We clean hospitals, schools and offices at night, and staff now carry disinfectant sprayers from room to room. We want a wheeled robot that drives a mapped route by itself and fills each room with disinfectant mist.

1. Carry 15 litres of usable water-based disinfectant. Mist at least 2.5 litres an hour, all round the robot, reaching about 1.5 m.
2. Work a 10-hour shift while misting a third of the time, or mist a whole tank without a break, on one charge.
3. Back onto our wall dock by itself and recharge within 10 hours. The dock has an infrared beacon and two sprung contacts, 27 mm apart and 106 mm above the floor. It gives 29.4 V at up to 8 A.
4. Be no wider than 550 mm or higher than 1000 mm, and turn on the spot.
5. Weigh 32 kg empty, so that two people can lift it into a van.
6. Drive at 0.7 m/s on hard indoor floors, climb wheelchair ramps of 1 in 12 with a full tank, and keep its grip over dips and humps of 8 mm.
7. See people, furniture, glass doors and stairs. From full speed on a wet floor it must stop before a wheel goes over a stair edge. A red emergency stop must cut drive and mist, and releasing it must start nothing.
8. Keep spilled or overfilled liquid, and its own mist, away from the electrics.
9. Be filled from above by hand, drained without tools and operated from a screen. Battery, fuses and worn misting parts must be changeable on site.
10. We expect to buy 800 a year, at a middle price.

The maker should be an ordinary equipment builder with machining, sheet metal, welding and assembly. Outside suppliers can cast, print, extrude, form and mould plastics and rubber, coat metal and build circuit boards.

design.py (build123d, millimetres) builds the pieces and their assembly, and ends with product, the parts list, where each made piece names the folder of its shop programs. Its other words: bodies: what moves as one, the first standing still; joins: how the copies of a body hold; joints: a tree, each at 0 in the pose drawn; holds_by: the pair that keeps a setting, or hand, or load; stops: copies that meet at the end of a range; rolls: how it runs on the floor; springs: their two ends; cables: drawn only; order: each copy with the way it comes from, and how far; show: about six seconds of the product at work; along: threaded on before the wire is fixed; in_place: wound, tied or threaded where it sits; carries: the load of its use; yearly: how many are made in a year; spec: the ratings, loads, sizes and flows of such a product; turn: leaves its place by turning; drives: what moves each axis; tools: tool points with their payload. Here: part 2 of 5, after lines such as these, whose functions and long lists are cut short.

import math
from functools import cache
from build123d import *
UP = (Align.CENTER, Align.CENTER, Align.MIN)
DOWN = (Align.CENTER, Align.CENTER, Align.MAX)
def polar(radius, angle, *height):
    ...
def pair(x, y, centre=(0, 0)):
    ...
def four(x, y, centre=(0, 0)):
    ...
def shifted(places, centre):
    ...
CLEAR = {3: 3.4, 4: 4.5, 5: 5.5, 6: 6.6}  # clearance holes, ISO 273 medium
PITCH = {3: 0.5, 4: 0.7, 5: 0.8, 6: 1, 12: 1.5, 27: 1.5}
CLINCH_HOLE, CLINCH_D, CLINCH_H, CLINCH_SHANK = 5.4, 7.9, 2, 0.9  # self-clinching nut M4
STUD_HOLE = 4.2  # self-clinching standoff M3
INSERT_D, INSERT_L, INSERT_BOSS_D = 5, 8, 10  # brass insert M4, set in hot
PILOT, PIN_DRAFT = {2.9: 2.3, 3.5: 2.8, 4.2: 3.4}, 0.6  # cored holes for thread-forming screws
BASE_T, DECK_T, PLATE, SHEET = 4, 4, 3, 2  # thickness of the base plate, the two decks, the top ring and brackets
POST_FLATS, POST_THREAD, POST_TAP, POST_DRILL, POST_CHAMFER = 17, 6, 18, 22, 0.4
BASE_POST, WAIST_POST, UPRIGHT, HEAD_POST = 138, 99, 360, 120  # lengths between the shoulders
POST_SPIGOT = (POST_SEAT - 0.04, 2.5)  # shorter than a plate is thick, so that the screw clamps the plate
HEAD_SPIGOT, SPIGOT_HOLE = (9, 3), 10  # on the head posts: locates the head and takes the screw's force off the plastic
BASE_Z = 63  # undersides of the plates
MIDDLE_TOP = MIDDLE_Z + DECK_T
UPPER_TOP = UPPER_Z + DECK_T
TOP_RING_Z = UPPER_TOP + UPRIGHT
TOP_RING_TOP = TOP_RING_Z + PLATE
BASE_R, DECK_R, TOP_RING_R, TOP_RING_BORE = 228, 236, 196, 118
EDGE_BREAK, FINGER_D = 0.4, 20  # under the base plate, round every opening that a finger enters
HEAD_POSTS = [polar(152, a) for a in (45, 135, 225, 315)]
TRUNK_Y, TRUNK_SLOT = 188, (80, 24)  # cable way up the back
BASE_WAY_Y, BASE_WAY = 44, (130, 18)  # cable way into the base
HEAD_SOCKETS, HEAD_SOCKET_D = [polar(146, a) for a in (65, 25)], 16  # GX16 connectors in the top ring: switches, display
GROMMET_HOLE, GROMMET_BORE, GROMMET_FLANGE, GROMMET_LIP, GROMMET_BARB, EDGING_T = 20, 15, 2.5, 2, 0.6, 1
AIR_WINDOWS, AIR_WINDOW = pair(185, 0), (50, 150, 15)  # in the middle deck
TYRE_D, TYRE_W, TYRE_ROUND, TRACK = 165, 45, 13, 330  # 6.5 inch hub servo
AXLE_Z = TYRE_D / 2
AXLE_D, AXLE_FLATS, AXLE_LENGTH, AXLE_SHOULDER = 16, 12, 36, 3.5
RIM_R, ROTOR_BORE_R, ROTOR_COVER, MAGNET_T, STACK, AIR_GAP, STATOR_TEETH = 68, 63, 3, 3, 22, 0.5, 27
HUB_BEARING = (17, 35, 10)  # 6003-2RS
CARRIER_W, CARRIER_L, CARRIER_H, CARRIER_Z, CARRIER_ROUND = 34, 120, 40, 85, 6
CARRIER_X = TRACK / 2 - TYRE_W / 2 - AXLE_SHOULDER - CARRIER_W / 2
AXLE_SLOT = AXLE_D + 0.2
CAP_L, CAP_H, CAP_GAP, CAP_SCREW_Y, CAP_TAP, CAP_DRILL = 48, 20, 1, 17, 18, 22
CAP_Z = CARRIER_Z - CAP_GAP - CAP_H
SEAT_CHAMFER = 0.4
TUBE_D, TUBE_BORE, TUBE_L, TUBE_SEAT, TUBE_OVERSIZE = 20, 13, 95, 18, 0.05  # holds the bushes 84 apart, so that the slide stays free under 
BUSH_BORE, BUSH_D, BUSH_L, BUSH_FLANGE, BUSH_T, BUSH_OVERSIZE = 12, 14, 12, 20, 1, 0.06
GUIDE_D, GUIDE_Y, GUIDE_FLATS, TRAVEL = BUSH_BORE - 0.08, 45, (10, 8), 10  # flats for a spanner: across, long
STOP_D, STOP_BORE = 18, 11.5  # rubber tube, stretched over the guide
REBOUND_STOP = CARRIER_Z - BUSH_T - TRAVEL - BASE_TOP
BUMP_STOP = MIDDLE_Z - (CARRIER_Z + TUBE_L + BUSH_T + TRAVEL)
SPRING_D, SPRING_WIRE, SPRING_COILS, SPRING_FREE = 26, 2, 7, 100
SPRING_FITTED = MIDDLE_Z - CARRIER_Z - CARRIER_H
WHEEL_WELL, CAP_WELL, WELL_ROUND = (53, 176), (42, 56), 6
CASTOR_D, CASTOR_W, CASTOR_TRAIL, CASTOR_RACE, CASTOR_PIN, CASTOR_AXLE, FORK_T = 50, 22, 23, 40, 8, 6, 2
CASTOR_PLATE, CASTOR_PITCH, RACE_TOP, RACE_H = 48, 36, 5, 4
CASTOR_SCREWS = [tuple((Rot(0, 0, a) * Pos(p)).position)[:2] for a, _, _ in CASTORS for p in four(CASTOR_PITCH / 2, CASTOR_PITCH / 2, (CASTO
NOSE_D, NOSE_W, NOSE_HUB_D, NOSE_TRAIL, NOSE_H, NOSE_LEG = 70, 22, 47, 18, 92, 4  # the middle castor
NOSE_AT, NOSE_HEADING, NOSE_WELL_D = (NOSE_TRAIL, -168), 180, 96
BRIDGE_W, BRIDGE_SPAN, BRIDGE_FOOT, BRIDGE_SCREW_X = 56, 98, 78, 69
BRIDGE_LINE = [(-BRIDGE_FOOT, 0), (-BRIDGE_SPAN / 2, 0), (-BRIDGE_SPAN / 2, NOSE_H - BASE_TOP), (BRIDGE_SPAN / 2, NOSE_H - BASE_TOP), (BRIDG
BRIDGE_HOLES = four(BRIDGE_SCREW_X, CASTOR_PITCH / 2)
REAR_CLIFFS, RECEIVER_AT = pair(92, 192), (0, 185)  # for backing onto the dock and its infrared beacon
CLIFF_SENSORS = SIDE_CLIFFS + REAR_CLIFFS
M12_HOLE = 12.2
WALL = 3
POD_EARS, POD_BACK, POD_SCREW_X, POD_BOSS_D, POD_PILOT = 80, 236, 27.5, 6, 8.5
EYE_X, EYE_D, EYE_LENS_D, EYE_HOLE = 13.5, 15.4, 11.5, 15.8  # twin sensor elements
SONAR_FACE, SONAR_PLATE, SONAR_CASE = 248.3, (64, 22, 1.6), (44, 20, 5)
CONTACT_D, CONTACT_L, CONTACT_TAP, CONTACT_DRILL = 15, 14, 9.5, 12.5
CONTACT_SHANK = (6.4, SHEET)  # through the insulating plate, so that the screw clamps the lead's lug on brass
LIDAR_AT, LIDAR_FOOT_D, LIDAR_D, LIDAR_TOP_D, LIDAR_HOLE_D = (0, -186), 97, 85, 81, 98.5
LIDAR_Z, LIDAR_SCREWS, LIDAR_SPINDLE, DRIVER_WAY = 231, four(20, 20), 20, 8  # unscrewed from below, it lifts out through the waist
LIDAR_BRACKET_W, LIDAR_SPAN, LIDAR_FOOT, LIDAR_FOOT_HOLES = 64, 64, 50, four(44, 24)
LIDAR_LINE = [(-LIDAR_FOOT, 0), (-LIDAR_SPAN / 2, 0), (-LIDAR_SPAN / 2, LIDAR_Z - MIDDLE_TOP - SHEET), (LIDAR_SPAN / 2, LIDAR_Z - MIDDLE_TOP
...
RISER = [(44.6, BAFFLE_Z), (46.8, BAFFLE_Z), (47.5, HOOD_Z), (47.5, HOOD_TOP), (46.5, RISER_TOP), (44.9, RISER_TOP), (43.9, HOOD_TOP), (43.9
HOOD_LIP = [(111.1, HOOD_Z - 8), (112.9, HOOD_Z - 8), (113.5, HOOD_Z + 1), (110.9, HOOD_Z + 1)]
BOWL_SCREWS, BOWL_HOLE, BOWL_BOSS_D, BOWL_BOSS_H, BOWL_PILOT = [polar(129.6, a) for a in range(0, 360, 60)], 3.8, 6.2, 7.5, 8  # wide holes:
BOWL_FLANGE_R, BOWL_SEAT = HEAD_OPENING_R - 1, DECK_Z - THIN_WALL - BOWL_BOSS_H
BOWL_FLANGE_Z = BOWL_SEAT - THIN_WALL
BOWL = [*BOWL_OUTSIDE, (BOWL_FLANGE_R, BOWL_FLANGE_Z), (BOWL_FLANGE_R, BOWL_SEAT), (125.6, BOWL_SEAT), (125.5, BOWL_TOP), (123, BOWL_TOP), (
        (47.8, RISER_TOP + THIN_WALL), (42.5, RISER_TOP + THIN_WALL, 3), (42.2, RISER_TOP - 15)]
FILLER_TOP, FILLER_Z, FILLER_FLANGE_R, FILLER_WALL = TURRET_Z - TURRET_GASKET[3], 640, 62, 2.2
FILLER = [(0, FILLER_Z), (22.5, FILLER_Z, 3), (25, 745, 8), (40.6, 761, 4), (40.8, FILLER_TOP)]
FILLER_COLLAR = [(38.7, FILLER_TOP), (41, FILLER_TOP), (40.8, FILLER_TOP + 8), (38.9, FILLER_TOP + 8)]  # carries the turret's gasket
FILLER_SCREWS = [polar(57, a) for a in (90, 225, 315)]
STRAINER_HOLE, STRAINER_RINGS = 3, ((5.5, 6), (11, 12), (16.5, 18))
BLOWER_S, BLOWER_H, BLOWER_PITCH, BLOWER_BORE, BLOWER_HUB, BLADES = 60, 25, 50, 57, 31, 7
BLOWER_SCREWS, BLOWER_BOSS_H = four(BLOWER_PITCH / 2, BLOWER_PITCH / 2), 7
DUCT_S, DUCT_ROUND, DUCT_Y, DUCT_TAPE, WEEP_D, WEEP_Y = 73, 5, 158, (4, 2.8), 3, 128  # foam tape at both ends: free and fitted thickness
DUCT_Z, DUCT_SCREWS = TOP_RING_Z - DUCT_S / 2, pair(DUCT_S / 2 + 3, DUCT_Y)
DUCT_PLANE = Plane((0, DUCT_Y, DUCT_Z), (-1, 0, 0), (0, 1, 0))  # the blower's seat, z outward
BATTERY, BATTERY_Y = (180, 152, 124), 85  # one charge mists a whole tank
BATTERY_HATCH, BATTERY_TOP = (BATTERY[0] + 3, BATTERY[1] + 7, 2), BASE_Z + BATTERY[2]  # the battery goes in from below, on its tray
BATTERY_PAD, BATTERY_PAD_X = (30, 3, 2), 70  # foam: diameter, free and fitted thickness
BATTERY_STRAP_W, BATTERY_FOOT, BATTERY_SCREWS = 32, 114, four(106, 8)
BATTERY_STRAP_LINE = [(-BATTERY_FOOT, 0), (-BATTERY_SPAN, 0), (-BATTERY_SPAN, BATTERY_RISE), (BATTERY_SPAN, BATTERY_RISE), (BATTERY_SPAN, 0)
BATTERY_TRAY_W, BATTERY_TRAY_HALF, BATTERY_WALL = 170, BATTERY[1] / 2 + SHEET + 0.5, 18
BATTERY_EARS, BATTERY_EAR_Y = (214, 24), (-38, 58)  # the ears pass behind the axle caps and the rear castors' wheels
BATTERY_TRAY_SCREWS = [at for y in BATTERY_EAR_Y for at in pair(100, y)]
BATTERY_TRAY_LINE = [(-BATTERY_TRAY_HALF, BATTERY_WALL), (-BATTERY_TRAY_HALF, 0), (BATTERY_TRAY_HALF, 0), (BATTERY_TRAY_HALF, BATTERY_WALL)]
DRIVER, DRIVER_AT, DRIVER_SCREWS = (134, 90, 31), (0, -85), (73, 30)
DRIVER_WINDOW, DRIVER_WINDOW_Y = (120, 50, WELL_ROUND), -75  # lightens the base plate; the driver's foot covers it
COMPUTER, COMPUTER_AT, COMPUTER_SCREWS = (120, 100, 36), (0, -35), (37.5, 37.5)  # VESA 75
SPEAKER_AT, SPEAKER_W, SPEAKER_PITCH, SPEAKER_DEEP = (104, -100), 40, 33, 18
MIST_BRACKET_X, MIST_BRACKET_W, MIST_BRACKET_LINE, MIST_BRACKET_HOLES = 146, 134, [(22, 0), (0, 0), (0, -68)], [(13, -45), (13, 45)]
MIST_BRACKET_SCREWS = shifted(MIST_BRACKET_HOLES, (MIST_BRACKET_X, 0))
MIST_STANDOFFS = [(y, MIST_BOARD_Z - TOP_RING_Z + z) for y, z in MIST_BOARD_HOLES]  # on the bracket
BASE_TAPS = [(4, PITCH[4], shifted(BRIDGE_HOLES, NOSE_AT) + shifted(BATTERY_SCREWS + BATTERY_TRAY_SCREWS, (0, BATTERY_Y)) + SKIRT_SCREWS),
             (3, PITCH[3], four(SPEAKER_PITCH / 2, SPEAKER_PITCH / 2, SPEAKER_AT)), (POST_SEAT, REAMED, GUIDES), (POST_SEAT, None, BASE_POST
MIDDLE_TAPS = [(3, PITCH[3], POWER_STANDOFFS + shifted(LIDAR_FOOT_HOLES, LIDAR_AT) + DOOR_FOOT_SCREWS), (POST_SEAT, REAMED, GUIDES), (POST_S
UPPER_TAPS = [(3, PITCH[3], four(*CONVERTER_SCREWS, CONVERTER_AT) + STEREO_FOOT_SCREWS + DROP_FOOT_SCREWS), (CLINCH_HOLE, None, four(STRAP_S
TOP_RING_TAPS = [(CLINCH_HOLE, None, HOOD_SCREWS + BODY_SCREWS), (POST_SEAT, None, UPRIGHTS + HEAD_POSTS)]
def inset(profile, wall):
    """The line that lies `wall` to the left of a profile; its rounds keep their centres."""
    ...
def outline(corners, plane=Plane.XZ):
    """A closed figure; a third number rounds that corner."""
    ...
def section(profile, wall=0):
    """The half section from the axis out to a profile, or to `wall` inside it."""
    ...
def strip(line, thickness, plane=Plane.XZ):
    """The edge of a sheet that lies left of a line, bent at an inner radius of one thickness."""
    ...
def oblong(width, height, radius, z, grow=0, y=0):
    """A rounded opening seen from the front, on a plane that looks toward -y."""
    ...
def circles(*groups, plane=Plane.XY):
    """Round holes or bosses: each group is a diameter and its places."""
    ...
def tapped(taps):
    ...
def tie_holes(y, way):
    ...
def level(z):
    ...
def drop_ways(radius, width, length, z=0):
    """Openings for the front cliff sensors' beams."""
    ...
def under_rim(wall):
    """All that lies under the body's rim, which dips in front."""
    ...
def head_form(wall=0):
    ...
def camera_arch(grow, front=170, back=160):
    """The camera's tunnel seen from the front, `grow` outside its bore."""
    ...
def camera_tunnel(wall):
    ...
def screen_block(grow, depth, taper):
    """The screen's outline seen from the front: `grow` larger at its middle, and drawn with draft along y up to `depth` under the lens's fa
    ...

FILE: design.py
def screen_boss():
    """The collar that carries the lens, with a blend at its root."""
    with BuildPart() as boss:
        revolve(section(HEAD), Axis.Z)
        add(screen_block(SCREEN_LIP, -2 * WALL, PIN_DRAFT))
        fillet(boss.edges(Select.NEW), HEAD_BLEND)
        add(screen_block(SCREEN_LIP + 2 * HEAD_BLEND, 0, PIN_DRAFT), mode=Mode.INTERSECT)
    return boss.part


def screen_rebate():
    with BuildPart() as rebate:
        add(screen_block(0, -1, 0))
        split(bisect_by=SCREEN_PLANE.offset(-LENS_T), keep=Keep.TOP)
    return rebate.part


def make_head_shell():
    flange = HEAD_TOP - WALL
    with BuildPart() as brow:
        revolve(outline(BROW), Axis.Z)
        extrude(oblong(BROW_W, 60, BROW_ROUND, DECK_TOP - 30.01), 300, mode=Mode.INTERSECT)
    with BuildPart() as head:
        add(head_form())
        revolve(outline(HEAD_BAND), Axis.Z)
        add(brow.part)
        add(screen_boss())
        add(under_rim(-HEAD_SEAM), mode=Mode.SUBTRACT)
        inner, outer, _, fitted = DECK_TAPE
        revolve(outline([(inner - 0.2, HEAD_TOP - fitted), (outer + 0.2, HEAD_TOP - fitted), (outer + 0.3, HEAD_TOP), (inner - 0.3, HEAD_TOP)]), Axis.Z, mode=Mode.SUBTRACT)
        add(camera_tunnel(TUNNEL_WALL))
        add(head_form(WALL), mode=Mode.SUBTRACT)
        add(camera_tunnel(0), mode=Mode.SUBTRACT)
        extrude(circles((INSERT_BOSS_D, DECK_SCREWS), plane=level(flange)), -INSERT_L - 1, taper=1)  # blind, so that the wells don't drain inward
        extrude(circles((INSERT_D, DECK_SCREWS), plane=level(HEAD_TOP)), -INSERT_L - 1.5, mode=Mode.SUBTRACT)
        extrude(circles((2 * HEAD_OPENING_R, [(0, 0)]), (SPIGOT_HOLE, HEAD_POSTS), (CLEAR[4], SCREEN_SCREWS), plane=level(HEAD_TOP)), -WALL, mode=Mode.SUBTRACT)
        add(screen_rebate(), mode=Mode.SUBTRACT)
        add(screen_block(-SCREEN_LEDGE, 0, -PIN_DRAFT), mode=Mode.SUBTRACT)
        extrude(circles((CAMERA_D + 0.2, [(0, CAMERA_Z)]), plane=Plane.XZ.offset(160)), 30, mode=Mode.SUBTRACT)
        switches = circles((STOP_HOLE, [(STOP_X, PANEL_Z)]), (SWITCH_HOLE, [(SWITCH_X, SWITCH_Z)]), (RESET_HOLE, [(SWITCH_X, RESET_Z)]), plane=Plane.XZ.offset(-175))
        extrude(switches, -20, mode=Mode.SUBTRACT)
    return head.part


def make_head_seal():
    with BuildPart() as tape:  # under the head's lower edge
        add(head_form())
        add(head_form(WALL), mode=Mode.SUBTRACT)
        add(under_rim(-HEAD_SEAM), mode=Mode.INTERSECT)
        add(under_rim(HEAD_TAPE - HEAD_SEAM), mode=Mode.SUBTRACT)
    return tape.part


def make_deck_seal():
    inner, outer, free, fitted = DECK_TAPE
    seat = HEAD_TOP - fitted
    with BuildPart() as tape:  # it lies in the head's groove and runs over the camera's tunnel
        Cylinder(outer + 1, seat + free, align=UP)
        add(camera_arch(TUNNEL_WALL + free))
        add(camera_arch(TUNNEL_WALL), mode=Mode.SUBTRACT)
        revolve(outline([(inner, seat), (outer, seat), (outer, DECK_TOP), (inner, DECK_TOP)]), Axis.Z, mode=Mode.INTERSECT)
    return tape.part


def make_screen_lens():
    with BuildPart() as lens:
        with BuildSketch():
            RectangleRounded(SCREEN_W - 2 * SCREEN_GAP, SCREEN_H, SCREEN_ROUND)
        extrude(amount=LENS_T)
    return lens.part


def make_touch_foil():
    with BuildPart() as foil:  # laminated to the back of the lens
        Box(*DISPLAY[:2], FOIL_T, align=DOWN)
    return foil.part


def deck_hollows(grow):
    """The two wells and the two rim pockets that hide the deck's screws."""
    with BuildPart() as hollows:
        with BuildSketch(level(HEAD_TOP + THIN_WALL - grow)):
            with Locations(*WELLS):
                Circle(WELL_D / 2 - 0.5 + 0.8 * grow)
            with Locations(*[Rot(0, 0, a) * Pos(r, 0) for r, a in POCKETS]):
                RectangleRounded(POCKET[0] + 1.6 * grow, POCKET[1] + 1.6 * grow, POCKET[2] + 0.8 * grow)
        extrude(amount=DECK_TOP - HEAD_TOP + 1, taper=-2)
    return hollows.part


@cache
def top_deck_form(wall=0):
    floor = BASIN_Z - 20
    line = inset(TOP_DECK, wall)
    with BuildPart() as form:
        revolve(outline(line + [(0, floor), (line[0][0], floor)]), Axis.Z)
        add(deck_hollows(wall), mode=Mode.SUBTRACT)
    return form.part

def make_top_deck():
    under = BASIN_Z - THIN_WALL
    with BuildPart() as deck:
        add(top_deck_form())
        add(top_deck_form(THIN_WALL), mode=Mode.SUBTRACT)
        revolve(outline([(HEAD_OPENING_R, 0), (200, 0), (200, HEAD_TOP), (HEAD_OPENING_R, HEAD_TOP)]), Axis.Z, mode=Mode.SUBTRACT)
        revolve(outline(DECK_BEAD), Axis.Z)
        with BuildSketch(level(under)):  # mist outlet
            with PolarLocations((SLOT_FROM + SLOT_TO) / 2, SLOTS, 180 / SLOTS):
                SlotOverall(SLOT_TO - SLOT_FROM, SLOT_W)
            with PolarLocations(SLOT_DOT_R, SLOTS, 180 / SLOTS):
                Circle(SLOT_W / 2 - 0.2)
        extrude(amount=DECK_TOP - under, mode=Mode.SUBTRACT)
        with BuildSketch(level(under)):  # bayonet for the turret
            Circle(TURRET_HOLE_R)
            with PolarLocations(LUG_R - 4.5, 2, TWIST):
                with Locations((0, -0.2)):
                    RectangleRounded(10, LUG_W + 0.6, 1)
        extrude(amount=THIN_WALL, mode=Mode.SUBTRACT)
        with BuildSketch(level(under)):  # collar round the lugs, with a stop at each end of the twist
            Circle(LUG_R + 3.6)
            Circle(LUG_R + 1.4, mode=Mode.SUBTRACT)
            for angle, side in ((0, -1), (TWIST, 1)):
                with PolarLocations(LUG_R - 1, 2, angle):
                    with Locations((0, side * (LUG_W + LUG_STOP + 0.2) / 2)):
                        Rectangle(6, LUG_STOP)
        extrude(amount=TURRET_Z - under)
        extrude(circles((BOWL_BOSS_D, BOWL_SCREWS), plane=level(DECK_Z - THIN_WALL)), -BOWL_BOSS_H, taper=PIN_DRAFT)
        extrude(circles((PILOT[2.9], BOWL_SCREWS), plane=level(BOWL_SEAT)), BOWL_PILOT, taper=PIN_DRAFT, mode=Mode.SUBTRACT)
        extrude(circles((CLEAR[3], FILLER_SCREWS), plane=level(under)), THIN_WALL, mode=Mode.SUBTRACT)
        extrude(circles((DECK_HOLE, DECK_SCREWS), plane=level(HEAD_TOP)), THIN_WALL, mode=Mode.SUBTRACT)
        add(camera_arch(TUNNEL_WALL + DECK_TAPE[3]), mode=Mode.SUBTRACT)
    return deck.part


def make_turret():
    lead, top = -LUG_W / 2, BASIN_Z - THIN_WALL
    ramp = outline([(lead, top - LUG_RAMP[1]), (lead + LUG_RAMP[0], top), (lead, top)], Plane.YZ)  # draws the turret down on its gasket
    with BuildPart() as turret:
        with BuildSketch(level(TURRET_Z)):
            RectangleRounded(2 * LUG_R, LUG_W, 2)
        extrude(amount=top - TURRET_Z, taper=2)
        for angle in (0, 180):
            extrude(ramp.rotate(Axis.Z, angle), LUG_R, dir=polar(1, angle, 0), mode=Mode.SUBTRACT)
        revolve(section(TURRET), Axis.Z)
        with Locations((0, 0, TURRET_Z)):
            Cone(TURRET[0][0] + TURRET_STEP, TURRET[1][0] + TURRET_STEP + 0.1, TURRET_STEP_Z - TURRET_Z, align=UP)
        revolve(section(TURRET_BORE), Axis.Z, mode=Mode.SUBTRACT)
        with Locations((0, 0, TURRET_TOP)):
            Cone(DIMPLE_D / 4, DIMPLE_D / 2, 0.6, align=DOWN, mode=Mode.SUBTRACT)
    return turret.part


# ---------------------------------------------------------------- frame

def base_blank():
    with BuildPart() as plate:
        with BuildSketch():
            Circle(BASE_R)
            with Locations(*pair(TRACK / 2 + 0.5, 0)):
                RectangleRounded(*WHEEL_WELL, WELL_ROUND, mode=Mode.SUBTRACT)
            with Locations(*pair(CARRIER_X + 10, 0)):
                RectangleRounded(CAP_WELL[0] + 20, CAP_WELL[1], WELL_ROUND, mode=Mode.SUBTRACT)
            with Locations((0, BATTERY_Y)):
                RectangleRounded(*BATTERY_HATCH, mode=Mode.SUBTRACT)
            with Locations((0, DRIVER_WINDOW_Y)):
                RectangleRounded(*DRIVER_WINDOW, mode=Mode.SUBTRACT)
        extrude(amount=BASE_T)
        holes = circles((CLEAR[5], CASTOR_SCREWS), (CLEAR[4], four(*DRIVER_SCREWS, DRIVER_AT)), (M12_HOLE, CLIFF_SENSORS + [RECEIVER_AT]),
                        (NOSE_WELL_D, [NOSE_AT]), (SPEAKER_W - 8, [SPEAKER_AT]), (10, [TRAY_DRAIN]), (DUCKBILL_WAY, [OVERFLOW_AT]), *tapped(BASE_TAPS))
        extrude(holes, BASE_T, mode=Mode.SUBTRACT)
    return plate.part


def open_rims(plate):
    """The large openings in a plate's underside."""
    return [wire for wire in plate.faces().sort_by(Axis.Z)[0].inner_wires() if wire.bounding_box().size.X > FINGER_D]


def make_base_plate():
    with BuildPart() as plate:
        add(base_blank())
        chamfer([edge for rim in open_rims(plate) for edge in rim.edges()], EDGE_BREAK)
    return plate.part


def make_middle_deck():
    with BuildPart() as plate:
        with BuildSketch():
            Circle(DECK_R)
            with Locations((0, TRUNK_Y)):
                SlotOverall(*TRUNK_SLOT, mode=Mode.SUBTRACT)
            with Locations((0, BASE_WAY_Y)):
                SlotOverall(*BASE_WAY, mode=Mode.SUBTRACT)
            with Locations(*AIR_WINDOWS):
                RectangleRounded(*AIR_WINDOW, mode=Mode.SUBTRACT)
        extrude(amount=DECK_T)
        holes = circles((CLEAR[4], four(*COMPUTER_SCREWS, COMPUTER_AT)), (DRIVER_WAY, shifted(LIDAR_SCREWS, LIDAR_AT)), (GROMMET_HOLE, [TRAY_DRAIN]),
                        (PIPE_GROMMET[0], [OVERFLOW_AT]), tie_holes(TRUNK_Y, TRUNK_SLOT), tie_holes(BASE_WAY_Y, BASE_WAY), *tapped(MIDDLE_TAPS))
        extrude(holes, DECK_T, mode=Mode.SUBTRACT)
    return plate.part


def make_upper_deck():
    with BuildPart() as plate:
        with BuildSketch():
            Circle(DECK_R)
            with Locations((0, TRUNK_Y)):
                SlotOverall(*TRUNK_SLOT, mode=Mode.SUBTRACT)
        extrude(amount=DECK_T)
        holes = circles((CLEAR[4], RING_SCREWS), (DRAIN_WAY, [TANK_DRAIN, TRAY_DRAIN]), (PIPE_GROMMET[0], [OVERFLOW_AT]), tie_holes(TRUNK_Y, TRUNK_SLOT), *tapped(UPPER_TAPS))
        extrude(holes, DECK_T, mode=Mode.SUBTRACT)
        extrude(drop_ways(*DROP_DECK_WAY), DECK_T, mode=Mode.SUBTRACT)
    return plate.part


def make_top_ring():
    with BuildPart() as plate:
        with BuildSketch():
            Circle(TOP_RING_R)
            Circle(TOP_RING_BORE, mode=Mode.SUBTRACT)
        extrude(amount=PLATE)
        extrude(circles((HEAD_SOCKET_D + 0.2, HEAD_SOCKETS), (CLEAR[4], DUCT_SCREWS + MIST_BRACKET_SCREWS), *tapped(TOP_RING_TAPS)), PLATE, mode=Mode.SUBTRACT)
    return plate.part


def post(length, body, top=POST_SPIGOT):
    """A bar with a tapped spigot at each end; its lower shoulder is z = 0."""
    with BuildPart() as bar:
        add(body)
        for shoulder, (diameter, high) in ((level(length), top), (Plane((0, 0, 0), z_dir=(0, 0, -1)), POST_SPIGOT)):
            with Locations(shoulder):
                Cylinder(diameter / 2, high, align=UP)
            chamfer(bar.edges().sort_by(Axis(shoulder.origin, shoulder.z_dir))[-1], POST_CHAMFER)
            with Locations(shoulder.offset(high)):
                Cylinder(POST_THREAD / 2, POST_TAP, align=DOWN, mode=Mode.SUBTRACT)
                Cylinder((POST_THREAD - PITCH[POST_THREAD]) / 2, POST_DRILL, align=DOWN, mode=Mode.SUBTRACT)
    return bar.part


def hexagon_post(length, top=POST_SPIGOT):
    face, run = POST_FLATS / 2 - POST_CHAMFER, 3
    with BuildPart() as bar:
        with BuildSketch():
            RegularPolygon(POST_FLATS / 2, 6, major_radius=False)
        extrude(amount=length)
        revolve(section([(face, 0), (face + run, run), (face + run, length - run), (face, length)]), Axis.Z, mode=Mode.INTERSECT)  # corners turned off
    return post(length, bar.part, top)


def make_base_post():
    return hexagon_post(BASE_POST)


def make_waist_post():
    return hexagon_post(WAIST_POST)


def make_upright():
    return hexagon_post(UPRIGHT)


def make_head_post():
    return hexagon_post(HEAD_POST, HEAD_SPIGOT)


def make_castor_bridge():
    with BuildPart() as bridge:
        extrude(strip(BRIDGE_LINE, PLATE), BRIDGE_W / 2, both=True)
        extrude(circles((CLEAR[4], BRIDGE_HOLES), (CLEAR[5], four(CASTOR_PITCH / 2, CASTOR_PITCH / 2))), NOSE_H, mode=Mode.SUBTRACT)
    return bridge.part


def battery_ears():
    with BuildSketch() as ears:
        with Locations(*[(0, y) for y in BATTERY_EAR_Y]):
            RectangleRounded(*BATTERY_EARS, 4)
    return ears.sketch


def make_battery_tray():
    with BuildPart() as tray:
        extrude(strip(BATTERY_TRAY_LINE, SHEET, Plane.YZ), BATTERY_TRAY_W / 2, both=True)
        extrude(battery_ears(), SHEET)
        extrude(circles((CLEAR[4], BATTERY_TRAY_SCREWS)), SHEET, mode=Mode.SUBTRACT)
    return tray.part


def make_battery_strap():
    with BuildPart() as strap:
        extrude(strip(BATTERY_STRAP_LINE, SHEET), BATTERY_STRAP_W / 2, both=True)
        extrude(circles((CLEAR[4], BATTERY_SCREWS)), SHEET, mode=Mode.SUBTRACT)
    return strap.part


def make_battery_pad():
    with BuildPart() as pad:
        Cylinder(BATTERY_PAD[0] / 2, BATTERY_PAD[1], align=UP)
    return pad.part


def make_lidar_bracket():
    with BuildPart() as bracket:
        extrude(strip(LIDAR_LINE, SHEET), LIDAR_BRACKET_W / 2, both=True)
        extrude(circles((CLEAR[3], LIDAR_SCREWS + LIDAR_FOOT_HOLES)), LIDAR_Z - MIDDLE_TOP, mode=Mode.SUBTRACT)
    return bracket.part


def make_door_bracket():
    with BuildPart() as bracket:
        extrude(strip(DOOR_LINE, PLATE, Plane.YZ), DOOR_BRACKET_W / 2, both=True)
        extrude(circles((CLEAR[3], DOOR_FOOT_HOLES)), PLATE, mode=Mode.SUBTRACT)
        with Locations(DOOR_SCREW):
            Cylinder(CLINCH_HOLE / 2, 3 * PLATE, mode=Mode.SUBTRACT)
    return bracket.part


def make_tank_strap():
    with BuildPart() as strap:
        extrude(strip(STRAP_LINE, SHEET), STRAP_W / 2, both=True)
        extrude(circles((CLEAR[4], pair(STRAP_SCREW_X, 0))), SHEET, mode=Mode.SUBTRACT)
    return strap.part


def make_tank_pad():
    with BuildPart() as pad:
        Cylinder(TANK_PAD[0] / 2, TANK_PAD[1], align=UP)
    return pad.part


def make_tank_buffer():
    return tube(BUFFER_D, POST_FLATS, BUFFER_L)


def make_drop_bracket():
    with BuildPart() as bracket:
        extrude(strip(DROP_LINE, SHEET, Plane.YZ), DROP_BRACKET_W / 2, both=True)
        extrude(circles((CLEAR[3], DROP_FOOT_HOLES)), SHEET, mode=Mode.SUBTRACT)
        extrude(circles((CLEAR[3], DROP_SCREWS), plane=Plane(DROP_SEAT)), SHEET, mode=Mode.SUBTRACT)
    return bracket.part


def make_stereo_bracket():
    with BuildPart() as bracket:
        extrude(strip(STEREO_LINE, SHEET, Plane.YZ), STEREO_BRACKET_W / 2, both=True)
        extrude(circles((CLEAR[3], STEREO_FOOT_HOLES)), SHEET, mode=Mode.SUBTRACT)
        extrude(circles((CLEAR[3], pair(STEREO_SCREW_X, WINDOW_Z - UPPER_TOP)), plane=Plane.XZ), -SHEET, mode=Mode.SUBTRACT)
    return bracket.part


def make_mist_bracket():
    with BuildPart() as bracket:  # a roof over the board and a wall toward the cup
        extrude(strip(MIST_BRACKET_LINE, SHEET), MIST_BRACKET_W / 2, both=True)
        extrude(circles((CLINCH_HOLE, MIST_BRACKET_HOLES)), -SHEET, mode=Mode.SUBTRACT)
        extrude(circles((STUD_HOLE, MIST_STANDOFFS), plane=Plane.YZ), SHEET, mode=Mode.SUBTRACT)
    return bracket.part


SCREEN_CORNER = DISPLAY_PLANE.from_local_coords((0, SCREEN_RISE, 0))  # where the brackets meet the head's flange
SCREEN_FOOT_HOLE = SCREEN_SCREWS[0][1] - SCREEN_CORNER.Y


def make_screen_bracket():
    back = Plane((0, 0, 0), (1, 0, 0), DISPLAY_PLANE.z_dir)
    with BuildPart() as bracket:
        extrude(strip(SCREEN_LINE, SHEET, Plane.YZ), SCREEN_BRACKET_W / 2, both=True)
        extrude(circles((CLINCH_HOLE, [(0, SCREEN_FOOT_HOLE)])), -SHEET, mode=Mode.SUBTRACT)
        extrude(circles((CLEAR[3], [(0, s * DISPLAY_SCREWS[1] - SCREEN_RISE) for s in (-1, 1)]), plane=back), -SHEET, mode=Mode.SUBTRACT)
    return bracket.part


def make_contact_plate():
    with BuildPart() as plate:
        with BuildSketch():
            RectangleRounded(SONAR_PLATE[0] + 4, SONAR_PLATE[1], 4)
        extrude(amount=SHEET)
        extrude(circles((CLEAR[6], pair(EYE_X, 0)), (CLEAR[3], pair(POD_SCREW_X, 0))), SHEET, mode=Mode.SUBTRACT)
    return plate.part


def make_charge_contact():
    with BuildPart() as contact:
        Cylinder(CONTACT_D / 2, CONTACT_L, align=UP)
        chamfer(contact.edges().filter_by(GeomType.CIRCLE), POST_CHAMFER)
        Cylinder(CONTACT_SHANK[0] / 2, CONTACT_SHANK[1], align=DOWN)
        chamfer(contact.edges().sort_by(Axis.Z)[0], POST_CHAMFER)
        with Locations((0, 0, -CONTACT_SHANK[1])):
            Cylinder(2, CONTACT_TAP, align=UP, mode=Mode.SUBTRACT)  # M4
            Cylinder((4 - PITCH[4]) / 2, CONTACT_DRILL, align=UP, mode=Mode.SUBTRACT)
    return contact.part


# ---------------------------------------------------------------- suspension

def make_wheel_carrier():
    with BuildPart() as carrier:  # the axle lies along x under its middle
        with BuildSketch():
            RectangleRounded(CARRIER_W, CARRIER_L, CARRIER_ROUND)
        extrude(amount=CARRIER_H)
        with Locations((0, -GUIDE_Y), (0, GUIDE_Y)):
            Cylinder(TUBE_SEAT / 2, CARRIER_H, align=UP, mode=Mode.SUBTRACT)  # H7
        chamfer(carrier.edges().filter_by(GeomType.CIRCLE).filter_by(lambda e: e.is_closed), SEAT_CHAMFER)
        Box(CARRIER_W, AXLE_SLOT, AXLE_Z + AXLE_FLATS / 2 - CARRIER_Z, align=UP, mode=Mode.SUBTRACT)
        with Locations((0, -CAP_SCREW_Y), (0, CAP_SCREW_Y)):
            Cylinder(3, CAP_TAP, align=UP, mode=Mode.SUBTRACT)  # M6
            Cylinder((6 - PITCH[6]) / 2, CAP_DRILL, align=UP, mode=Mode.SUBTRACT)
    return carrier.part


def make_axle_cap():
    with BuildPart() as cap:
        with BuildSketch():
            RectangleRounded(CARRIER_W, CAP_L, CARRIER_ROUND)
        extrude(amount=CAP_H)
        with Locations((0, 0, AXLE_Z - AXLE_FLATS / 2 - CAP_Z)):
            Box(CARRIER_W, AXLE_SLOT, CAP_H, align=UP, mode=Mode.SUBTRACT)
        with Locations((0, -CAP_SCREW_Y), (0, CAP_SCREW_Y)):
            Hole(CLEAR[6] / 2)
    return cap.part


def make_guide_tube():
    with BuildPart() as guide:
        Cylinder((TUBE_SEAT + TUBE_OVERSIZE) / 2, CARRIER_H, align=UP)
        with Locations((0, 0, CARRIER_H)):
            Cylinder(TUBE_D / 2, TUBE_L - CARRIER_H, align=UP)
        Hole(TUBE_BORE / 2)
        with Locations(level(TUBE_L), Plane((0, 0, 0), z_dir=(0, 0, -1))):
            Cylinder(BUSH_D / 2, BUSH_L, align=DOWN, mode=Mode.SUBTRACT)  # H7
        ends = guide.edges().group_by(Axis.Z)
        chamfer(ends[0] + ends[-1], SEAT_CHAMFER)
    return guide.part


def make_guide_rod():
    across, long = GUIDE_FLATS
    with BuildPart() as rod:
        Cylinder(GUIDE_D / 2, BASE_POST, align=UP)
        chamfer(rod.edges().filter_by(GeomType.CIRCLE), POST_CHAMFER)
        with Locations(*[(x, y, BASE_POST) for x, y in pair((across + GUIDE_D) / 2, 0)]):
            Box(GUIDE_D, GUIDE_D, long, align=DOWN, mode=Mode.SUBTRACT)
    return post(BASE_POST, rod.part)


def tube(diameter, bore, length):
    with BuildPart() as piece:
        with BuildSketch():
            Circle(diameter / 2)
            Circle(bore / 2, mode=Mode.SUBTRACT)
        extrude(amount=length)
    return piece.part


def make_rebound_stop():
    return tube(STOP_D, STOP_BORE, REBOUND_STOP)


def make_bump_stop():
    return tube(STOP_D, STOP_BORE, BUMP_STOP)


def make_wheel_spring():
    return tube(SPRING_D, SPRING_D - 2 * SPRING_WIRE, SPRING_FITTED)


def make_guide_bush():
    with BuildPart() as bush:
        Cylinder((BUSH_D + BUSH_OVERSIZE) / 2, BUSH_L - BUSH_T, align=DOWN)
        chamfer(bush.edges().sort_by(Axis.Z)[0], 0.5)
        Cylinder(BUSH_FLANGE / 2, BUSH_T, align=UP)
        Hole(BUSH_BORE / 2)
    return bush.part


# ---------------------------------------------------------------- hub servo: z is the axle and points outward

HUB_INSIDE = TYRE_W / 2 - ROTOR_COVER
AXLE_END = -TYRE_W / 2 - AXLE_SHOULDER - AXLE_LENGTH
STATOR_R = ROTOR_BORE_R - MAGNET_T - AIR_GAP


def make_hub_stator():
    with BuildPart() as stator:
        with BuildSketch():  # laminations
            Circle(STATOR_R)
            Circle(STATOR_R - 22, mode=Mode.SUBTRACT)
            with PolarLocations(STATOR_R - 7, STATOR_TEETH):
                Rectangle(16, 5, mode=Mode.SUBTRACT)
        extrude(amount=STACK / 2, both=True)
        Cylinder(STATOR_R - 21, 4)  # spider
        Cylinder(HUB_BEARING[0] / 2, 2 * HUB_INSIDE - 1)
        with Locations((0, 0, -HUB_INSIDE)):
            Cylinder(HUB_BEARING[0] / 2, 2)
            Cylinder(AXLE_D / 2 + 2, ROTOR_COVER + AXLE_SHOULDER, align=DOWN)
        with BuildSketch(level(AXLE_END)):
            Circle(AXLE_D / 2)
            Rectangle(AXLE_FLATS, AXLE_D, mode=Mode.INTERSECT)
        extrude(amount=AXLE_LENGTH)
    return stator.part


def make_hub_winding():
    with BuildPart() as winding:
        revolve(outline([(STATOR_R - 17, STACK / 2), (STATOR_R - 3, STACK / 2), (STATOR_R - 3, STACK / 2 + 6, 3), (STATOR_R - 17, STACK / 2 + 6, 3)]), Axis.Z)
        mirror(about=Plane.XY)
        with PolarLocations(STATOR_R - 9, STATOR_TEETH):
            Box(11, 4.6, STACK + 1)
    return winding.part


def make_hub_encoder():
    with BuildPart() as encoder:
        with Locations((0, 0, -2)):
            Cylinder(35, 5, align=DOWN)
        Hole(23)
    return encoder.part


def make_hub_rotor():
    seat, side = HUB_BEARING[1] / 2, TYRE_W / 2
    boss = HUB_INSIDE - HUB_BEARING[2]
    with BuildPart() as rotor:
        revolve(outline([(AXLE_D / 2 + 2.3, -side), (RIM_R, -side), (RIM_R, side), (0, side), (0, HUB_INSIDE), (seat, HUB_INSIDE), (seat, boss), (seat + 4, boss), (seat + 4, HUB_INSIDE),
                         (ROTOR_BORE_R, HUB_INSIDE), (ROTOR_BORE_R, STACK / 2), (ROTOR_BORE_R - MAGNET_T, STACK / 2), (ROTOR_BORE_R - MAGNET_T, -STACK / 2), (ROTOR_BORE_R, -STACK / 2),
                         (ROTOR_BORE_R, -HUB_INSIDE), (seat + 4, -HUB_INSIDE), (seat + 4, -boss), (seat, -boss), (seat, -HUB_INSIDE - 0.3), (AXLE_D / 2 + 2.3, -HUB_INSIDE - 0.3)]), Axis.Z)
        with BuildSketch(level(side)):  # panels between the cover's spokes
            with PolarLocations(0.62 * RIM_R, 6):
                RectangleRounded(32, 22, 7)
        extrude(amount=-1.2, mode=Mode.SUBTRACT)
    return rotor.part


def make_hub_bearing():
    bore, outside, width = HUB_BEARING
    return tube(outside, bore + 0.06, width)

def make_hub_tyre():
    side, r = TYRE_W / 2, TYRE_D / 2
    with BuildPart() as tyre:
        revolve(outline([(RIM_R, -side), (r, -side, TYRE_ROUND), (r, side, TYRE_ROUND), (RIM_R, side)]), Axis.Z)
        for z in (-7, 5):  # tread grooves
            revolve(outline([(r - 1.5, z), (r + 1, z), (r + 1, z + 2), (r - 1.5, z + 2)]), Axis.Z, mode=Mode.SUBTRACT)
    return tyre.part


# ---------------------------------------------------------------- castors: the plate's top is z = 0, the wheel trails along +x

CASTOR_AXLE_Z, NOSE_AXLE_Z = CASTOR_D / 2 - BASE_Z, NOSE_D / 2 - NOSE_H
CROWN_Z = -RACE_TOP - RACE_H - FORK_T  # underside of the fork's crown
FORK_HALF = CASTOR_W / 2 + 1 + FORK_T


def make_castor_plate():
    screws = four(CASTOR_PITCH / 2, CASTOR_PITCH / 2)
    with BuildPart() as plate:
        with BuildSketch():
            RectangleRounded(CASTOR_PLATE, CASTOR_PLATE, 5)
        extrude(amount=-FORK_T)
        extrude(circles((8, screws)), -RACE_TOP)  # tapped collars
        Cylinder(CASTOR_RACE / 2 - 1, RACE_TOP - 0.1, align=DOWN)  # upper ball race
        Cylinder(CASTOR_PIN / 2, 0.1 - CROWN_Z, align=DOWN)  # king pin
        with Locations((0, 0, CROWN_Z - 0.1)):
            Cone(CASTOR_PIN / 2, CASTOR_PIN / 2 + 2, 1.2, align=DOWN)
        extrude(circles((5, screws)), -RACE_TOP, mode=Mode.SUBTRACT)
    return plate.part


def race():
    r = CASTOR_RACE / 2
    return section([(r - 3, CROWN_Z), (r, CROWN_Z + 2, 2), (r, -RACE_TOP, 2), (0, -RACE_TOP)])


def make_castor_fork():
    axle = Plane((CASTOR_TRAIL, 0, CASTOR_AXLE_Z), (1, 0, 0), (0, -1, 0))
    with BuildPart() as fork:
        extrude(outline([(-15, CROWN_Z + FORK_T), (-13, CROWN_Z - 7, 8), (CASTOR_TRAIL - 5, CASTOR_AXLE_Z - 10, 6), (CASTOR_TRAIL + 9, CASTOR_AXLE_Z - 4, 6), (17, CROWN_Z + FORK_T)]), FORK_HALF, both=True)
        with Locations((0, 0, CROWN_Z)):
            Box(100, 2 * (FORK_HALF - FORK_T), BASE_Z, align=DOWN, mode=Mode.SUBTRACT)
        revolve(race(), Axis.Z)
        Hole(CASTOR_PIN / 2 + 0.1)
        extrude(circles((CASTOR_AXLE, [(0, 0)]), plane=axle), FORK_HALF + FORK_T + 1, both=True)
        for side in (-1, 1):
            with Locations(Plane((CASTOR_TRAIL, side * (FORK_HALF + FORK_T), CASTOR_AXLE_Z), z_dir=(0, side, 0))):
                Cone(5, 3.5, 2, align=UP)  # the axle's heads
            with Locations(Plane((-2, side * FORK_HALF, CROWN_Z - 8), z_dir=(0, side, 0))):
                Cone(4, 2.5, 1.6, align=UP)  # rivets
    return fork.part


def make_castor_lever():
    with BuildPart() as lever:  # side brake, on the axle
        extrude(outline([(-8, -6, 5), (10, -7, 8), (27, -3, 4), (27, 11, 4), (10, 6, 8), (-8, 7, 5)]), FORK_T / 2, both=True)
        extrude(circles((CASTOR_AXLE, [(0, 0)]), (4.5, [(21, 4)]), plane=Plane.XZ), FORK_T, both=True, mode=Mode.SUBTRACT)
    return lever.part


def make_castor_wheel():
    side, r, bore = CASTOR_W / 2, CASTOR_D / 2, CASTOR_AXLE / 2 + 0.1
    half = [(bore, side + 0.8), (7, side + 0.8), (8, side - 2), (r - 9, side - 2), (r - 8, side), (r, side, 6)]
    with BuildPart() as wheel:
        revolve(outline([(x, -z, *more) for x, z, *more in half] + half[::-1]), Axis.Z)
    return wheel.part


def make_nose_fork():
    inner = NOSE_W / 2 + 1
    axle = Plane((NOSE_TRAIL, 0, NOSE_AXLE_Z), (1, 0, 0), (0, 1, 0))
    with BuildPart() as fork:
        extrude(outline([(-12, CROWN_Z + FORK_T), (NOSE_TRAIL - 9, NOSE_AXLE_Z - 9, 7), (NOSE_TRAIL + 9, NOSE_AXLE_Z - 9, 7), (12, CROWN_Z + FORK_T)], Plane.XZ.offset(inner)), NOSE_LEG, dir=(0, -1, 0))
        revolve(race(), Axis.Z)
        Hole(CASTOR_PIN / 2 + 0.1)
        extrude(circles((CASTOR_PIN, [(0, 0)]), plane=axle.offset(-inner - 1)), 2 * inner - 2)
        extrude(circles((12, [(0, 0)]), plane=axle.offset(inner - 3.8)), 1.2)  # washer and screw
        extrude(circles((8, [(0, 0)]), plane=axle.offset(inner - 2.6)), 3)
        with BuildSketch(axle.offset(inner + 0.4)):
            RegularPolygon(2, 6, major_radius=False)
        extrude(amount=-2.5, mode=Mode.SUBTRACT)
    return fork.part


def make_nose_hub():
    side, r, bore = NOSE_W / 2, NOSE_HUB_D / 2, CASTOR_PIN / 2 + 0.1
    with BuildPart() as hub:
        revolve(outline([(bore, -side - 0.8), (9, -side - 0.8), (9, -side), (r, -side), (r, side, 0.8), (r - 2.5, side), (r - 3.5, side - 2), (7, side - 2), (6.5, side - 3), (bore, side - 3)]), Axis.Z)
    return hub.part


def make_nose_tyre():
    side = NOSE_W / 2
    with BuildPart() as tyre:
        revolve(outline([(NOSE_HUB_D / 2, -side), (NOSE_D / 2, -side, 5), (NOSE_D / 2, side, 5), (NOSE_HUB_D / 2, side)]), Axis.Z)
    return tyre.part


# ---------------------------------------------------------------- tank and mist unit

def tray_form(wall=0):
    foot, slope = TRAY_FOOT_D / 2 + wall / 4, 1.7 * TRAY_FOOT_H
    with BuildPart() as form:
        revolve(section(TRAY, wall), Axis.Z)
        with Locations(*[(*at, UPPER_TOP + wall) for at in TRAY_FEET]):
            Cone(foot, foot - slope, TRAY_FOOT_H, align=UP, mode=Mode.SUBTRACT)
    return form.part


def make_drip_tray():
    with BuildPart() as tray:
        add(tray_form())
        add(tray_form(WALL), mode=Mode.SUBTRACT)
        extrude(circles((TRAY_SEAL[0], [TANK_DRAIN]), (TRAY_OUTLET_D, [TRAY_DRAIN]), plane=level(UPPER_TOP)), WALL + 1, mode=Mode.SUBTRACT)
    return tray.part


def tank_form(wall=0):
    flat = inset(TANK_FLAT, wall)
    with BuildPart() as form:
        revolve(section(TANK, wall), Axis.Z)
        for angle in (45, 135):
            extrude(outline(flat + [(-x, *rest) for x, *rest in flat[::-1]]).rotate(Axis.Z, angle), 300, both=True, mode=Mode.INTERSECT)
        flats = form.faces().filter_by(GeomType.PLANE).filter_by(Axis.Z, reverse=True)
        fillet(flats.edges().filter_by(GeomType.LINE, reverse=True), TANK_FLAT_ROUND - wall)
    return form.part


def make_tank():
    with BuildPart() as tank:
        add(tank_form())
        add(tank_form(TANK_WALL), mode=Mode.SUBTRACT)
        extrude(circles((2 * TANK_MOUTH_R, [(0, 0)]), plane=level(NECK_TOP)), -TANK_WALL, mode=Mode.SUBTRACT)
        extrude(circles((LEVEL_SEAL[0], [LEVEL_AT]), (OVERFLOW_SEAL[0], [OVERFLOW_PORT]), (RETURN_SEAL[0], [VALVE_AT]), plane=level(TANK_TOP)), -TANK_WALL - 1, mode=Mode.SUBTRACT)
        extrude(circles((TANK_OUTLET_D, [TANK_DRAIN]), plane=level(TANK_Z)), TANK_WALL + 1, mode=Mode.SUBTRACT)
    return tank.part


def make_overflow_pipe():
    knee = OVERFLOW_TOP - OVERFLOW_BEND
    with BuildPart() as pipe:
        with BuildLine(Plane.XZ) as path:
            Line((0, OVERFLOW_FOOT), (0, knee))
            TangentArc((0, knee), (OVERFLOW_BEND, OVERFLOW_TOP), tangent=(0, 1))
            Line((OVERFLOW_BEND, OVERFLOW_TOP), (OVERFLOW_REACH - ELBOW_SEAT, OVERFLOW_TOP))
        with BuildSketch(level(OVERFLOW_FOOT)):
            Circle(OVERFLOW_D / 2)
            Circle(OVERFLOW_D / 2 - OVERFLOW_WALL, mode=Mode.SUBTRACT)
        sweep(path=path.wire())
    return pipe.part


def make_overflow_elbow():
    rise, mouth, neck = OVERFLOW_TOP - TANK_TOP, OVERFLOW_MOUTH - TANK_TOP, ELBOW_D / 2
    run = Plane((0, 0, rise), z_dir=(-1, 0, 0))
    with BuildPart() as elbow:  # the tank's roof is z = 0; its shoulder stops on the seal
        revolve(section([(OVERFLOW_D / 2 - 0.8, mouth), (OVERFLOW_D / 2, mouth + 1.5), (OVERFLOW_D / 2, GROMMET_LIP), (neck, GROMMET_LIP), (neck, rise + neck, 2), (0, rise + neck)]), Axis.Z)
        extrude(circles((ELBOW_D - 5, [(0, 0)]), plane=run), neck + 1)
        extrude(circles((ELBOW_SOCKET_D, [(0, 0)]), plane=run.offset(neck + 1)), ELBOW_L - neck - 1)
        extrude(circles((ELBOW_BORE, [(0, 0)]), plane=level(mouth)), rise - mouth + ELBOW_BORE / 2 + 0.5, mode=Mode.SUBTRACT)
        extrude(circles((ELBOW_BORE - 0.2, [(0, 0)]), plane=run), ELBOW_SEAT, mode=Mode.SUBTRACT)
        extrude(circles((OVERFLOW_D - 0.1, [(0, 0)]), plane=run.offset(ELBOW_SEAT)), ELBOW_L, mode=Mode.SUBTRACT)
    return elbow.part


def make_duckbill():
    r, beak, sleeve = DUCKBILL_D / 2, 18, 14
    with BuildPart() as valve:  # keeps the mist in; the pipe's end is z = 0
        extrude(outline([(-1.5, -beak), (1.5, -beak), (r, -2), (r, sleeve), (-r, sleeve), (-r, -2)]), r, both=True)
        Cylinder(r, 2 * beak, mode=Mode.INTERSECT)
        with Locations((0, 0, sleeve)):
            Cylinder(OVERFLOW_D / 2 - 0.3, sleeve, align=DOWN, mode=Mode.SUBTRACT)
        Cone(0.5, OVERFLOW_D / 2 - OVERFLOW_WALL, beak - 3, align=DOWN, mode=Mode.SUBTRACT)
    return valve.part


ATOMISER_PLACES = [Rot(0, 0, a) * Pos(STATION_R, 0) for a in ATOMISER_ANGLES]  # x points outward


def atomiser_neck(grow=0):
    """Round, with a flat toward +x."""
    with BuildSketch() as neck:
        Circle(ATOMISER_THREAD / 2 + grow)
        with Locations((ATOMISER_FLAT + grow, 0)):
            Rectangle(5, ATOMISER_THREAD, align=(Align.MIN, Align.CENTER), mode=Mode.SUBTRACT)
    return neck.sketch


def cup_baffles():
    def upright(widths, middle=0, plane=Plane.XZ):
        foot, top = (width / 2 for width in widths)
        return outline([(middle - foot, CUP_FLOOR - 1), (middle + foot, CUP_FLOOR - 1), (middle + top, CELL_TOP), (middle - top, CELL_TOP)], plane)

    with BuildPart() as baffles:
        revolve(upright(CELL_WALL, CELL_R), Axis.Z)
        for k in range(CELLS):
            extrude(upright(CELL_SLIT, plane=Plane.YZ).rotate(Axis.Z, 360 * k / CELLS), STATION_R, mode=Mode.SUBTRACT)
            extrude(upright(CELL_WALL, plane=Plane.YZ.offset(CELL_R)).rotate(Axis.Z, 360 * (k + 0.5) / CELLS), FLANGE_R - CELL_R)
        revolve(section(CUP, 1), Axis.Z, mode=Mode.INTERSECT)
    return baffles.part


def make_mist_cup():
    gland = Plane.XZ.offset(GLAND_Y)
    with BuildPart() as cup:
        revolve(section(CUP), Axis.Z)
        with Locations((0, 0, TOP_RING_TOP)):
            Cylinder(FLANGE_R, WALL, align=UP)
        extrude(circles((GLAND_PAD_D, [(0, GLAND_Z)]), plane=gland), -2)
        revolve(section(CUP, WALL), Axis.Z, mode=Mode.SUBTRACT)
        revolve(outline(WEIR), Axis.Z)
        revolve(outline(SPIGOT), Axis.Z)
        add(cup_baffles())
        with BuildSketch(level(ATOMISER_Z)):  # a pad for each atomiser's whole shoulder
            with Locations(*ATOMISER_PLACES):
                Circle(ATOMISER_D / 2)
        extrude(amount=CUP_Z + 1 - ATOMISER_Z)
        with BuildSketch(level(ATOMISER_Z)):
            with Locations(*ATOMISER_PLACES):
                add(atomiser_neck(ATOMISER_PLAY))
        extrude(amount=CUP_FLOOR - ATOMISER_Z, taper=PIN_DRAFT, mode=Mode.SUBTRACT)
        extrude(circles((SOCKET_D, [VALVE_AT]), (18.5, [FLOAT_AT]), (PIPE_D + 4.5, [PIPE_AT]), plane=level(CUP_Z)), -SOCKET_H, taper=1)
        ports = circles((12, [VALVE_AT, FLOAT_AT]), (2 * WEIR[0][0], [(0, 0)]), (PIPE_D - 2 * PIPE_WALL, [PIPE_AT]), plane=level(SOCKET_Z))
        extrude(ports, CUP_FLOOR - SOCKET_Z, mode=Mode.SUBTRACT)
        extrude(circles((PIPE_D + 0.15, [PIPE_AT]), plane=level(SOCKET_Z)), SOCKET_H, taper=PIN_DRAFT, mode=Mode.SUBTRACT)  # the pipe is fused in
        extrude(circles((CLEAR[4], HOOD_SCREWS), plane=level(TOP_RING_TOP)), WALL, mode=Mode.SUBTRACT)
        extrude(oblong(*AIR_PORT, AIR_PORT_Z, y=100), 25, dir=(0, 1, 0), mode=Mode.SUBTRACT)
        extrude(circles((M12_HOLE, [(0, GLAND_Z)]), plane=gland), -2 * WALL, mode=Mode.SUBTRACT)  # for the pump's lead, which comes up through the weir
    return cup.part


def make_mist_hood():
    with BuildPart() as hood:
        extrude(circles((2 * FLANGE_R, [(0, 0)]), plane=level(HOOD_Z)), WALL)
        extrude(circles((HOOD_PAD_D, HOOD_SCREWS), plane=level(HOOD_Z)), CUP_TOP - HOOD_Z, taper=2)
        extrude(circles((2 * RISER[-1][0] + 2, [(0, 0)]), (CLEAR[4], HOOD_SCREWS), plane=level(CUP_TOP)), HOOD_TOP - CUP_TOP, mode=Mode.SUBTRACT)
        revolve(outline(RISER), Axis.Z)  # its lower part is the baffle
        revolve(outline(HOOD_LIP), Axis.Z)
    return hood.part


def duct_frame(grow=0):
    with BuildSketch(DUCT_PLANE) as frame:
        RectangleRounded(DUCT_S + 2 * grow, DUCT_S + 2 * grow, DUCT_ROUND + grow)
    return frame.sketch


def duct_moulding():
    with BuildPart() as duct:  # a square tube with a bulkhead for the blower; its ends follow the cup and the body
        extrude(duct_frame(), 55, both=True, taper=PIN_DRAFT)
        extrude(duct_frame(-WALL), 55, taper=-PIN_DRAFT, mode=Mode.SUBTRACT)
        extrude(duct_frame(-WALL).translate((0, -WALL, 0)), -55, taper=-PIN_DRAFT, mode=Mode.SUBTRACT)
        revolve(section(CUP, -DUCT_TAPE[1]), Axis.Z, mode=Mode.SUBTRACT)
        revolve(section(BODY, WALL + DUCT_TAPE[1]), Axis.Z, mode=Mode.INTERSECT)
        extrude(circles((7.4, BLOWER_SCREWS), plane=DUCT_PLANE.offset(-WALL)), -BLOWER_BOSS_H, taper=1)
        extrude(circles((PILOT[3.5], BLOWER_SCREWS), plane=DUCT_PLANE), -WALL - BLOWER_BOSS_H, mode=Mode.SUBTRACT)
        extrude(circles((BLOWER_BORE - 1, [(0, 0)]), plane=DUCT_PLANE), -WALL, mode=Mode.SUBTRACT)
        extrude(circles((BOSS_D, DUCT_SCREWS), plane=level(TOP_RING_Z)), -BOSS_PILOT - WALL)
        extrude(circles((PILOT[4.2], DUCT_SCREWS), plane=level(TOP_RING_Z)), -BOSS_PILOT - WALL, taper=PIN_DRAFT, mode=Mode.SUBTRACT)
    return duct.part


def make_air_duct():
    with BuildPart() as duct:
        add(duct_moulding())
        extrude(circles((WEEP_D, [(0, WEEP_Y)]), plane=level(DUCT_Z)), -DUCT_S, mode=Mode.SUBTRACT)  # a splash runs down the tank into the tray
        extrude(circles((LEAD_GROMMET[0], [(DUCT_Y + BLOWER_H / 2, DUCT_Z)]), plane=Plane.YZ), DUCT_S, mode=Mode.SUBTRACT)
    return duct.part


def duct_tape(profile, outer, inner):
    """Foam tape on an end of the duct, between two depths under the skin of cup or body."""
    with BuildPart() as tape:
        extrude(duct_frame(), 60, both=True)
        extrude(duct_frame(-WALL - 0.5), 60, both=True, mode=Mode.SUBTRACT)
        revolve(section(profile, outer), Axis.Z, mode=Mode.INTERSECT)
        revolve(section(profile, inner), Axis.Z, mode=Mode.SUBTRACT)
    return tape.part


def make_duct_seal():
    free, fitted = DUCT_TAPE
    return duct_tape(CUP, -fitted, free - fitted)


def make_intake_seal():
    free, fitted = DUCT_TAPE
    return duct_tape(BODY, WALL + fitted - free, WALL + fitted)


def make_mist_bowl():
    with BuildPart() as bowl:
        revolve(outline(BOWL), Axis.Z)
        extrude(circles((BOWL_HOLE, BOWL_SCREWS), plane=level(BOWL_FLANGE_Z)), THIN_WALL, mode=Mode.SUBTRACT)
    return bowl.part


def make_filler():
    under = BASIN_Z - THIN_WALL
    with BuildPart() as filler:
        revolve(section(FILLER), Axis.Z)
        with Locations((0, 0, FILLER_TOP)):
            Cylinder(FILLER_FLANGE_R, THIN_WALL, align=DOWN)
        revolve(section(FILLER, FILLER_WALL), Axis.Z, mode=Mode.SUBTRACT)
        revolve(outline(FILLER_COLLAR), Axis.Z)
        extrude(circles((6.6, FILLER_SCREWS), plane=level(FILLER_TOP)), under - FILLER_TOP, taper=1)
        extrude(circles((PILOT[2.9], FILLER_SCREWS), plane=level(under)), FILLER_TOP - THIN_WALL - under, mode=Mode.SUBTRACT)
        with BuildSketch(level(FILLER_Z)):  # strainer
            for radius, count in STRAINER_RINGS:
                with PolarLocations(radius, count):
                    Circle(STRAINER_HOLE / 2)
        extrude(amount=THIN_WALL, mode=Mode.SUBTRACT)
    return filler.part


def gasket(inner, outer, free, fitted):
    return tube(2 * outer, 2 * inner, free)


def make_hood_gasket():
    return gasket(*HOOD_GASKET)


def make_bowl_gasket():
    return gasket(*BOWL_GASKET)


def make_turret_gasket():
    return gasket(*TURRET_GASKET)


def make_pump_pipe():
    return tube(PIPE_D, PIPE_D - 2 * PIPE_WALL, PIPE_L)


def make_pump():
    outlet = (0, PIPE_AT[1] - PUMP_Y)
    with BuildPart() as pump:
        Cylinder(PUMP_D / 2, PUMP_H, align=UP)
        fillet(pump.edges().filter_by(GeomType.CIRCLE), 1.5)
        Cylinder(PUMP_D / 2 - WALL, PUMP_INLET[1], align=UP, mode=Mode.SUBTRACT)
        with PolarLocations(PUMP_D / 2 - WALL / 2, 8):  # inlet screen
            Box(2 * WALL, *PUMP_INLET, align=UP, mode=Mode.SUBTRACT)
        extrude(circles((PIPE_D + 4, [outlet]), plane=level(PUMP_H - 3)), PUMP_SOCKET + 3)
        extrude(circles((PIPE_D - 0.1, [outlet]), plane=level(PUMP_H)), PUMP_SOCKET, mode=Mode.SUBTRACT)
        extrude(circles((PIPE_D - 2 * PIPE_WALL, [outlet])), PUMP_H, mode=Mode.SUBTRACT)
    return pump.part


ATOMISER_RING, PORT_RING, RING_GROOVE = (28, 2), (12, 2), 1.55  # O-rings: bore, cord; depth of their grooves


def make_atomiser():
    groove = ATOMISER_RING[0] / 2
    with BuildPart() as atomiser:  # the shoulder is z = 0; the disc lies sunk in the threaded neck, and is wiped or changed from above
        revolve(section([(0, -ATOMISER_H), (ATOMISER_D / 2, -ATOMISER_H, 2), (ATOMISER_D / 2, 0), (groove + 2.2, 0), (groove + 2.2, -RING_GROOVE), (ATOMISER_THREAD / 2, -RING_GROOVE),
                         (ATOMISER_THREAD / 2, 0), (0, 0)]), Axis.Z)
        extrude(atomiser_neck(), ATOMISER_NECK)
        with Locations((0, 0, ATOMISER_NECK)):
            Cone(10, 11.5, 3, align=DOWN, mode=Mode.SUBTRACT)
        extrude(circles((6, [(0, -ATOMISER_LEAD)]), plane=Plane.YZ), ATOMISER_D / 2 + 3)  # the lead's sleeve
    return atomiser.part


def make_atomiser_nut():
    across, high = ATOMISER_NUT
    with BuildPart() as nut:
        add(tube(across, ATOMISER_THREAD, high))
        with PolarLocations(across / 2, 4):  # for a socket key from above
            Box(3, 4, high, align=UP, mode=Mode.SUBTRACT)
    return nut.part


def make_pump_gland():
    with BuildPart() as gland:  # its shoulder is z = 0
        with BuildSketch():
            RegularPolygon(GLAND_FLATS / 2, 6, major_radius=False)
        extrude(amount=3.5)
        revolve(section([(6, -GLAND_THREAD), (6, 3.5), (GLAND_D / 2, 3.5), (GLAND_D / 2, GLAND_H, 4), (0, GLAND_H)]), Axis.Z)
        Hole(LEAD_GROMMET[1] / 2)
    return gland.part


def port_groove():
    with BuildSketch() as groove:
        Circle(PORT_RING[0] / 2 + 2.6)
        Circle(PORT_RING[0] / 2, mode=Mode.SUBTRACT)
    return groove.sketch


def make_cup_valve():
    high = SOCKET_Z - TANK_TOP
    with BuildPart() as valve:
        Cylinder(6, SOCKET_H + WALL, align=UP)
        Cylinder(VALVE_D / 2, high - 6, align=DOWN)  # the coil lies round the passage
        extrude(port_groove(), -RING_GROOVE, mode=Mode.SUBTRACT)
        Cylinder(RETURN_D / 2, high + 10, align=DOWN)
        chamfer(valve.edges().sort_by(Axis.Z)[0], 1.2)
        Hole(2.5)
    return valve.part


def make_cup_float():
    with BuildPart() as switch:
        Cylinder(6, SOCKET_H + WALL, align=DOWN)
        with BuildSketch():
            RegularPolygon(9.5, 6, major_radius=False)
        extrude(amount=5)
        extrude(port_groove(), RING_GROOVE, mode=Mode.SUBTRACT)
        Cylinder(3.5, 42, align=UP)
        with Locations((0, 0, 18)):
            Cylinder(10, 18, align=UP)
    return switch.part


def make_tank_floats():
    with BuildPart() as switch:
        plug = LEVEL_PLUG_D / 2
        revolve(section([(plug - 1.5, -LEVEL_PLUG_L), (plug, 3 - LEVEL_PLUG_L), (plug, GROMMET_LIP), (plug + 4, GROMMET_LIP), (plug + 4, 9, 1.5), (0, 9)]), Axis.Z)
        Cylinder(4, LEVEL_STEM, align=DOWN)
        with Locations(*[(0, 0, -depth) for depth in LEVEL_DEPTHS]):
            Cylinder(LEVEL_FLOAT[0] / 2, LEVEL_FLOAT[1], align=DOWN)
    return switch.part


def make_tray_outlet():
    hose = 6
    with BuildPart() as tail:  # for spin welding, with its shoulder on z = 0
        Cylinder(TRAY_OUTLET_D / 2, WALL, align=UP)
        Cylinder(DRAIN_BODY_D / 2, 8, align=DOWN)
        with BuildSketch(level(-8)):
            RegularPolygon(6.5, 6, major_radius=False)
        extrude(amount=-5)
        with Locations((0, 0, -13), (0, 0, -18), (0, 0, -23)):
            Cone(hose / 2 - 0.3, hose / 2 + 0.5, 5, align=DOWN)
        Hole(hose / 2 - 1.2)
    return tail.part


def hose_tail():
    """Three barbs for the drain hose; it stands on z = 0."""
    with BuildPart() as tail:
        Cylinder(HOSE_BORE / 2 - 0.1, TAIL_L, align=UP)
        with Locations(*[(0, 0, TAIL_L - 5 * k) for k in range(3)]):
            Cone(HOSE_BORE / 2 + 0.5, HOSE_BORE / 2 - 0.1, 5, align=DOWN)
    return tail.part


def make_tank_outlet():
    with BuildPart() as outlet:  # likewise; its chamfer leads into the tray's seal
        Cylinder(DRAIN_BODY_D / 2, OUTLET_L, align=DOWN)
        chamfer(outlet.edges().sort_by(Axis.Z)[0], 1.5)
        Cylinder(TANK_OUTLET_D / 2, TANK_WALL, align=UP)
        with Locations(Location((0, 0, -OUTLET_L), (180, 0, 0))):
            add(hose_tail())
        Hole(TAP_BORE / 2)
    return outlet.part


# The tap: its shoulder is z = 0, its spout points along z and its stem along y
TAP_BALL_Z, TAP_STEM, TAP_NECK, TAP_REACH = 18, 5, 16, 26
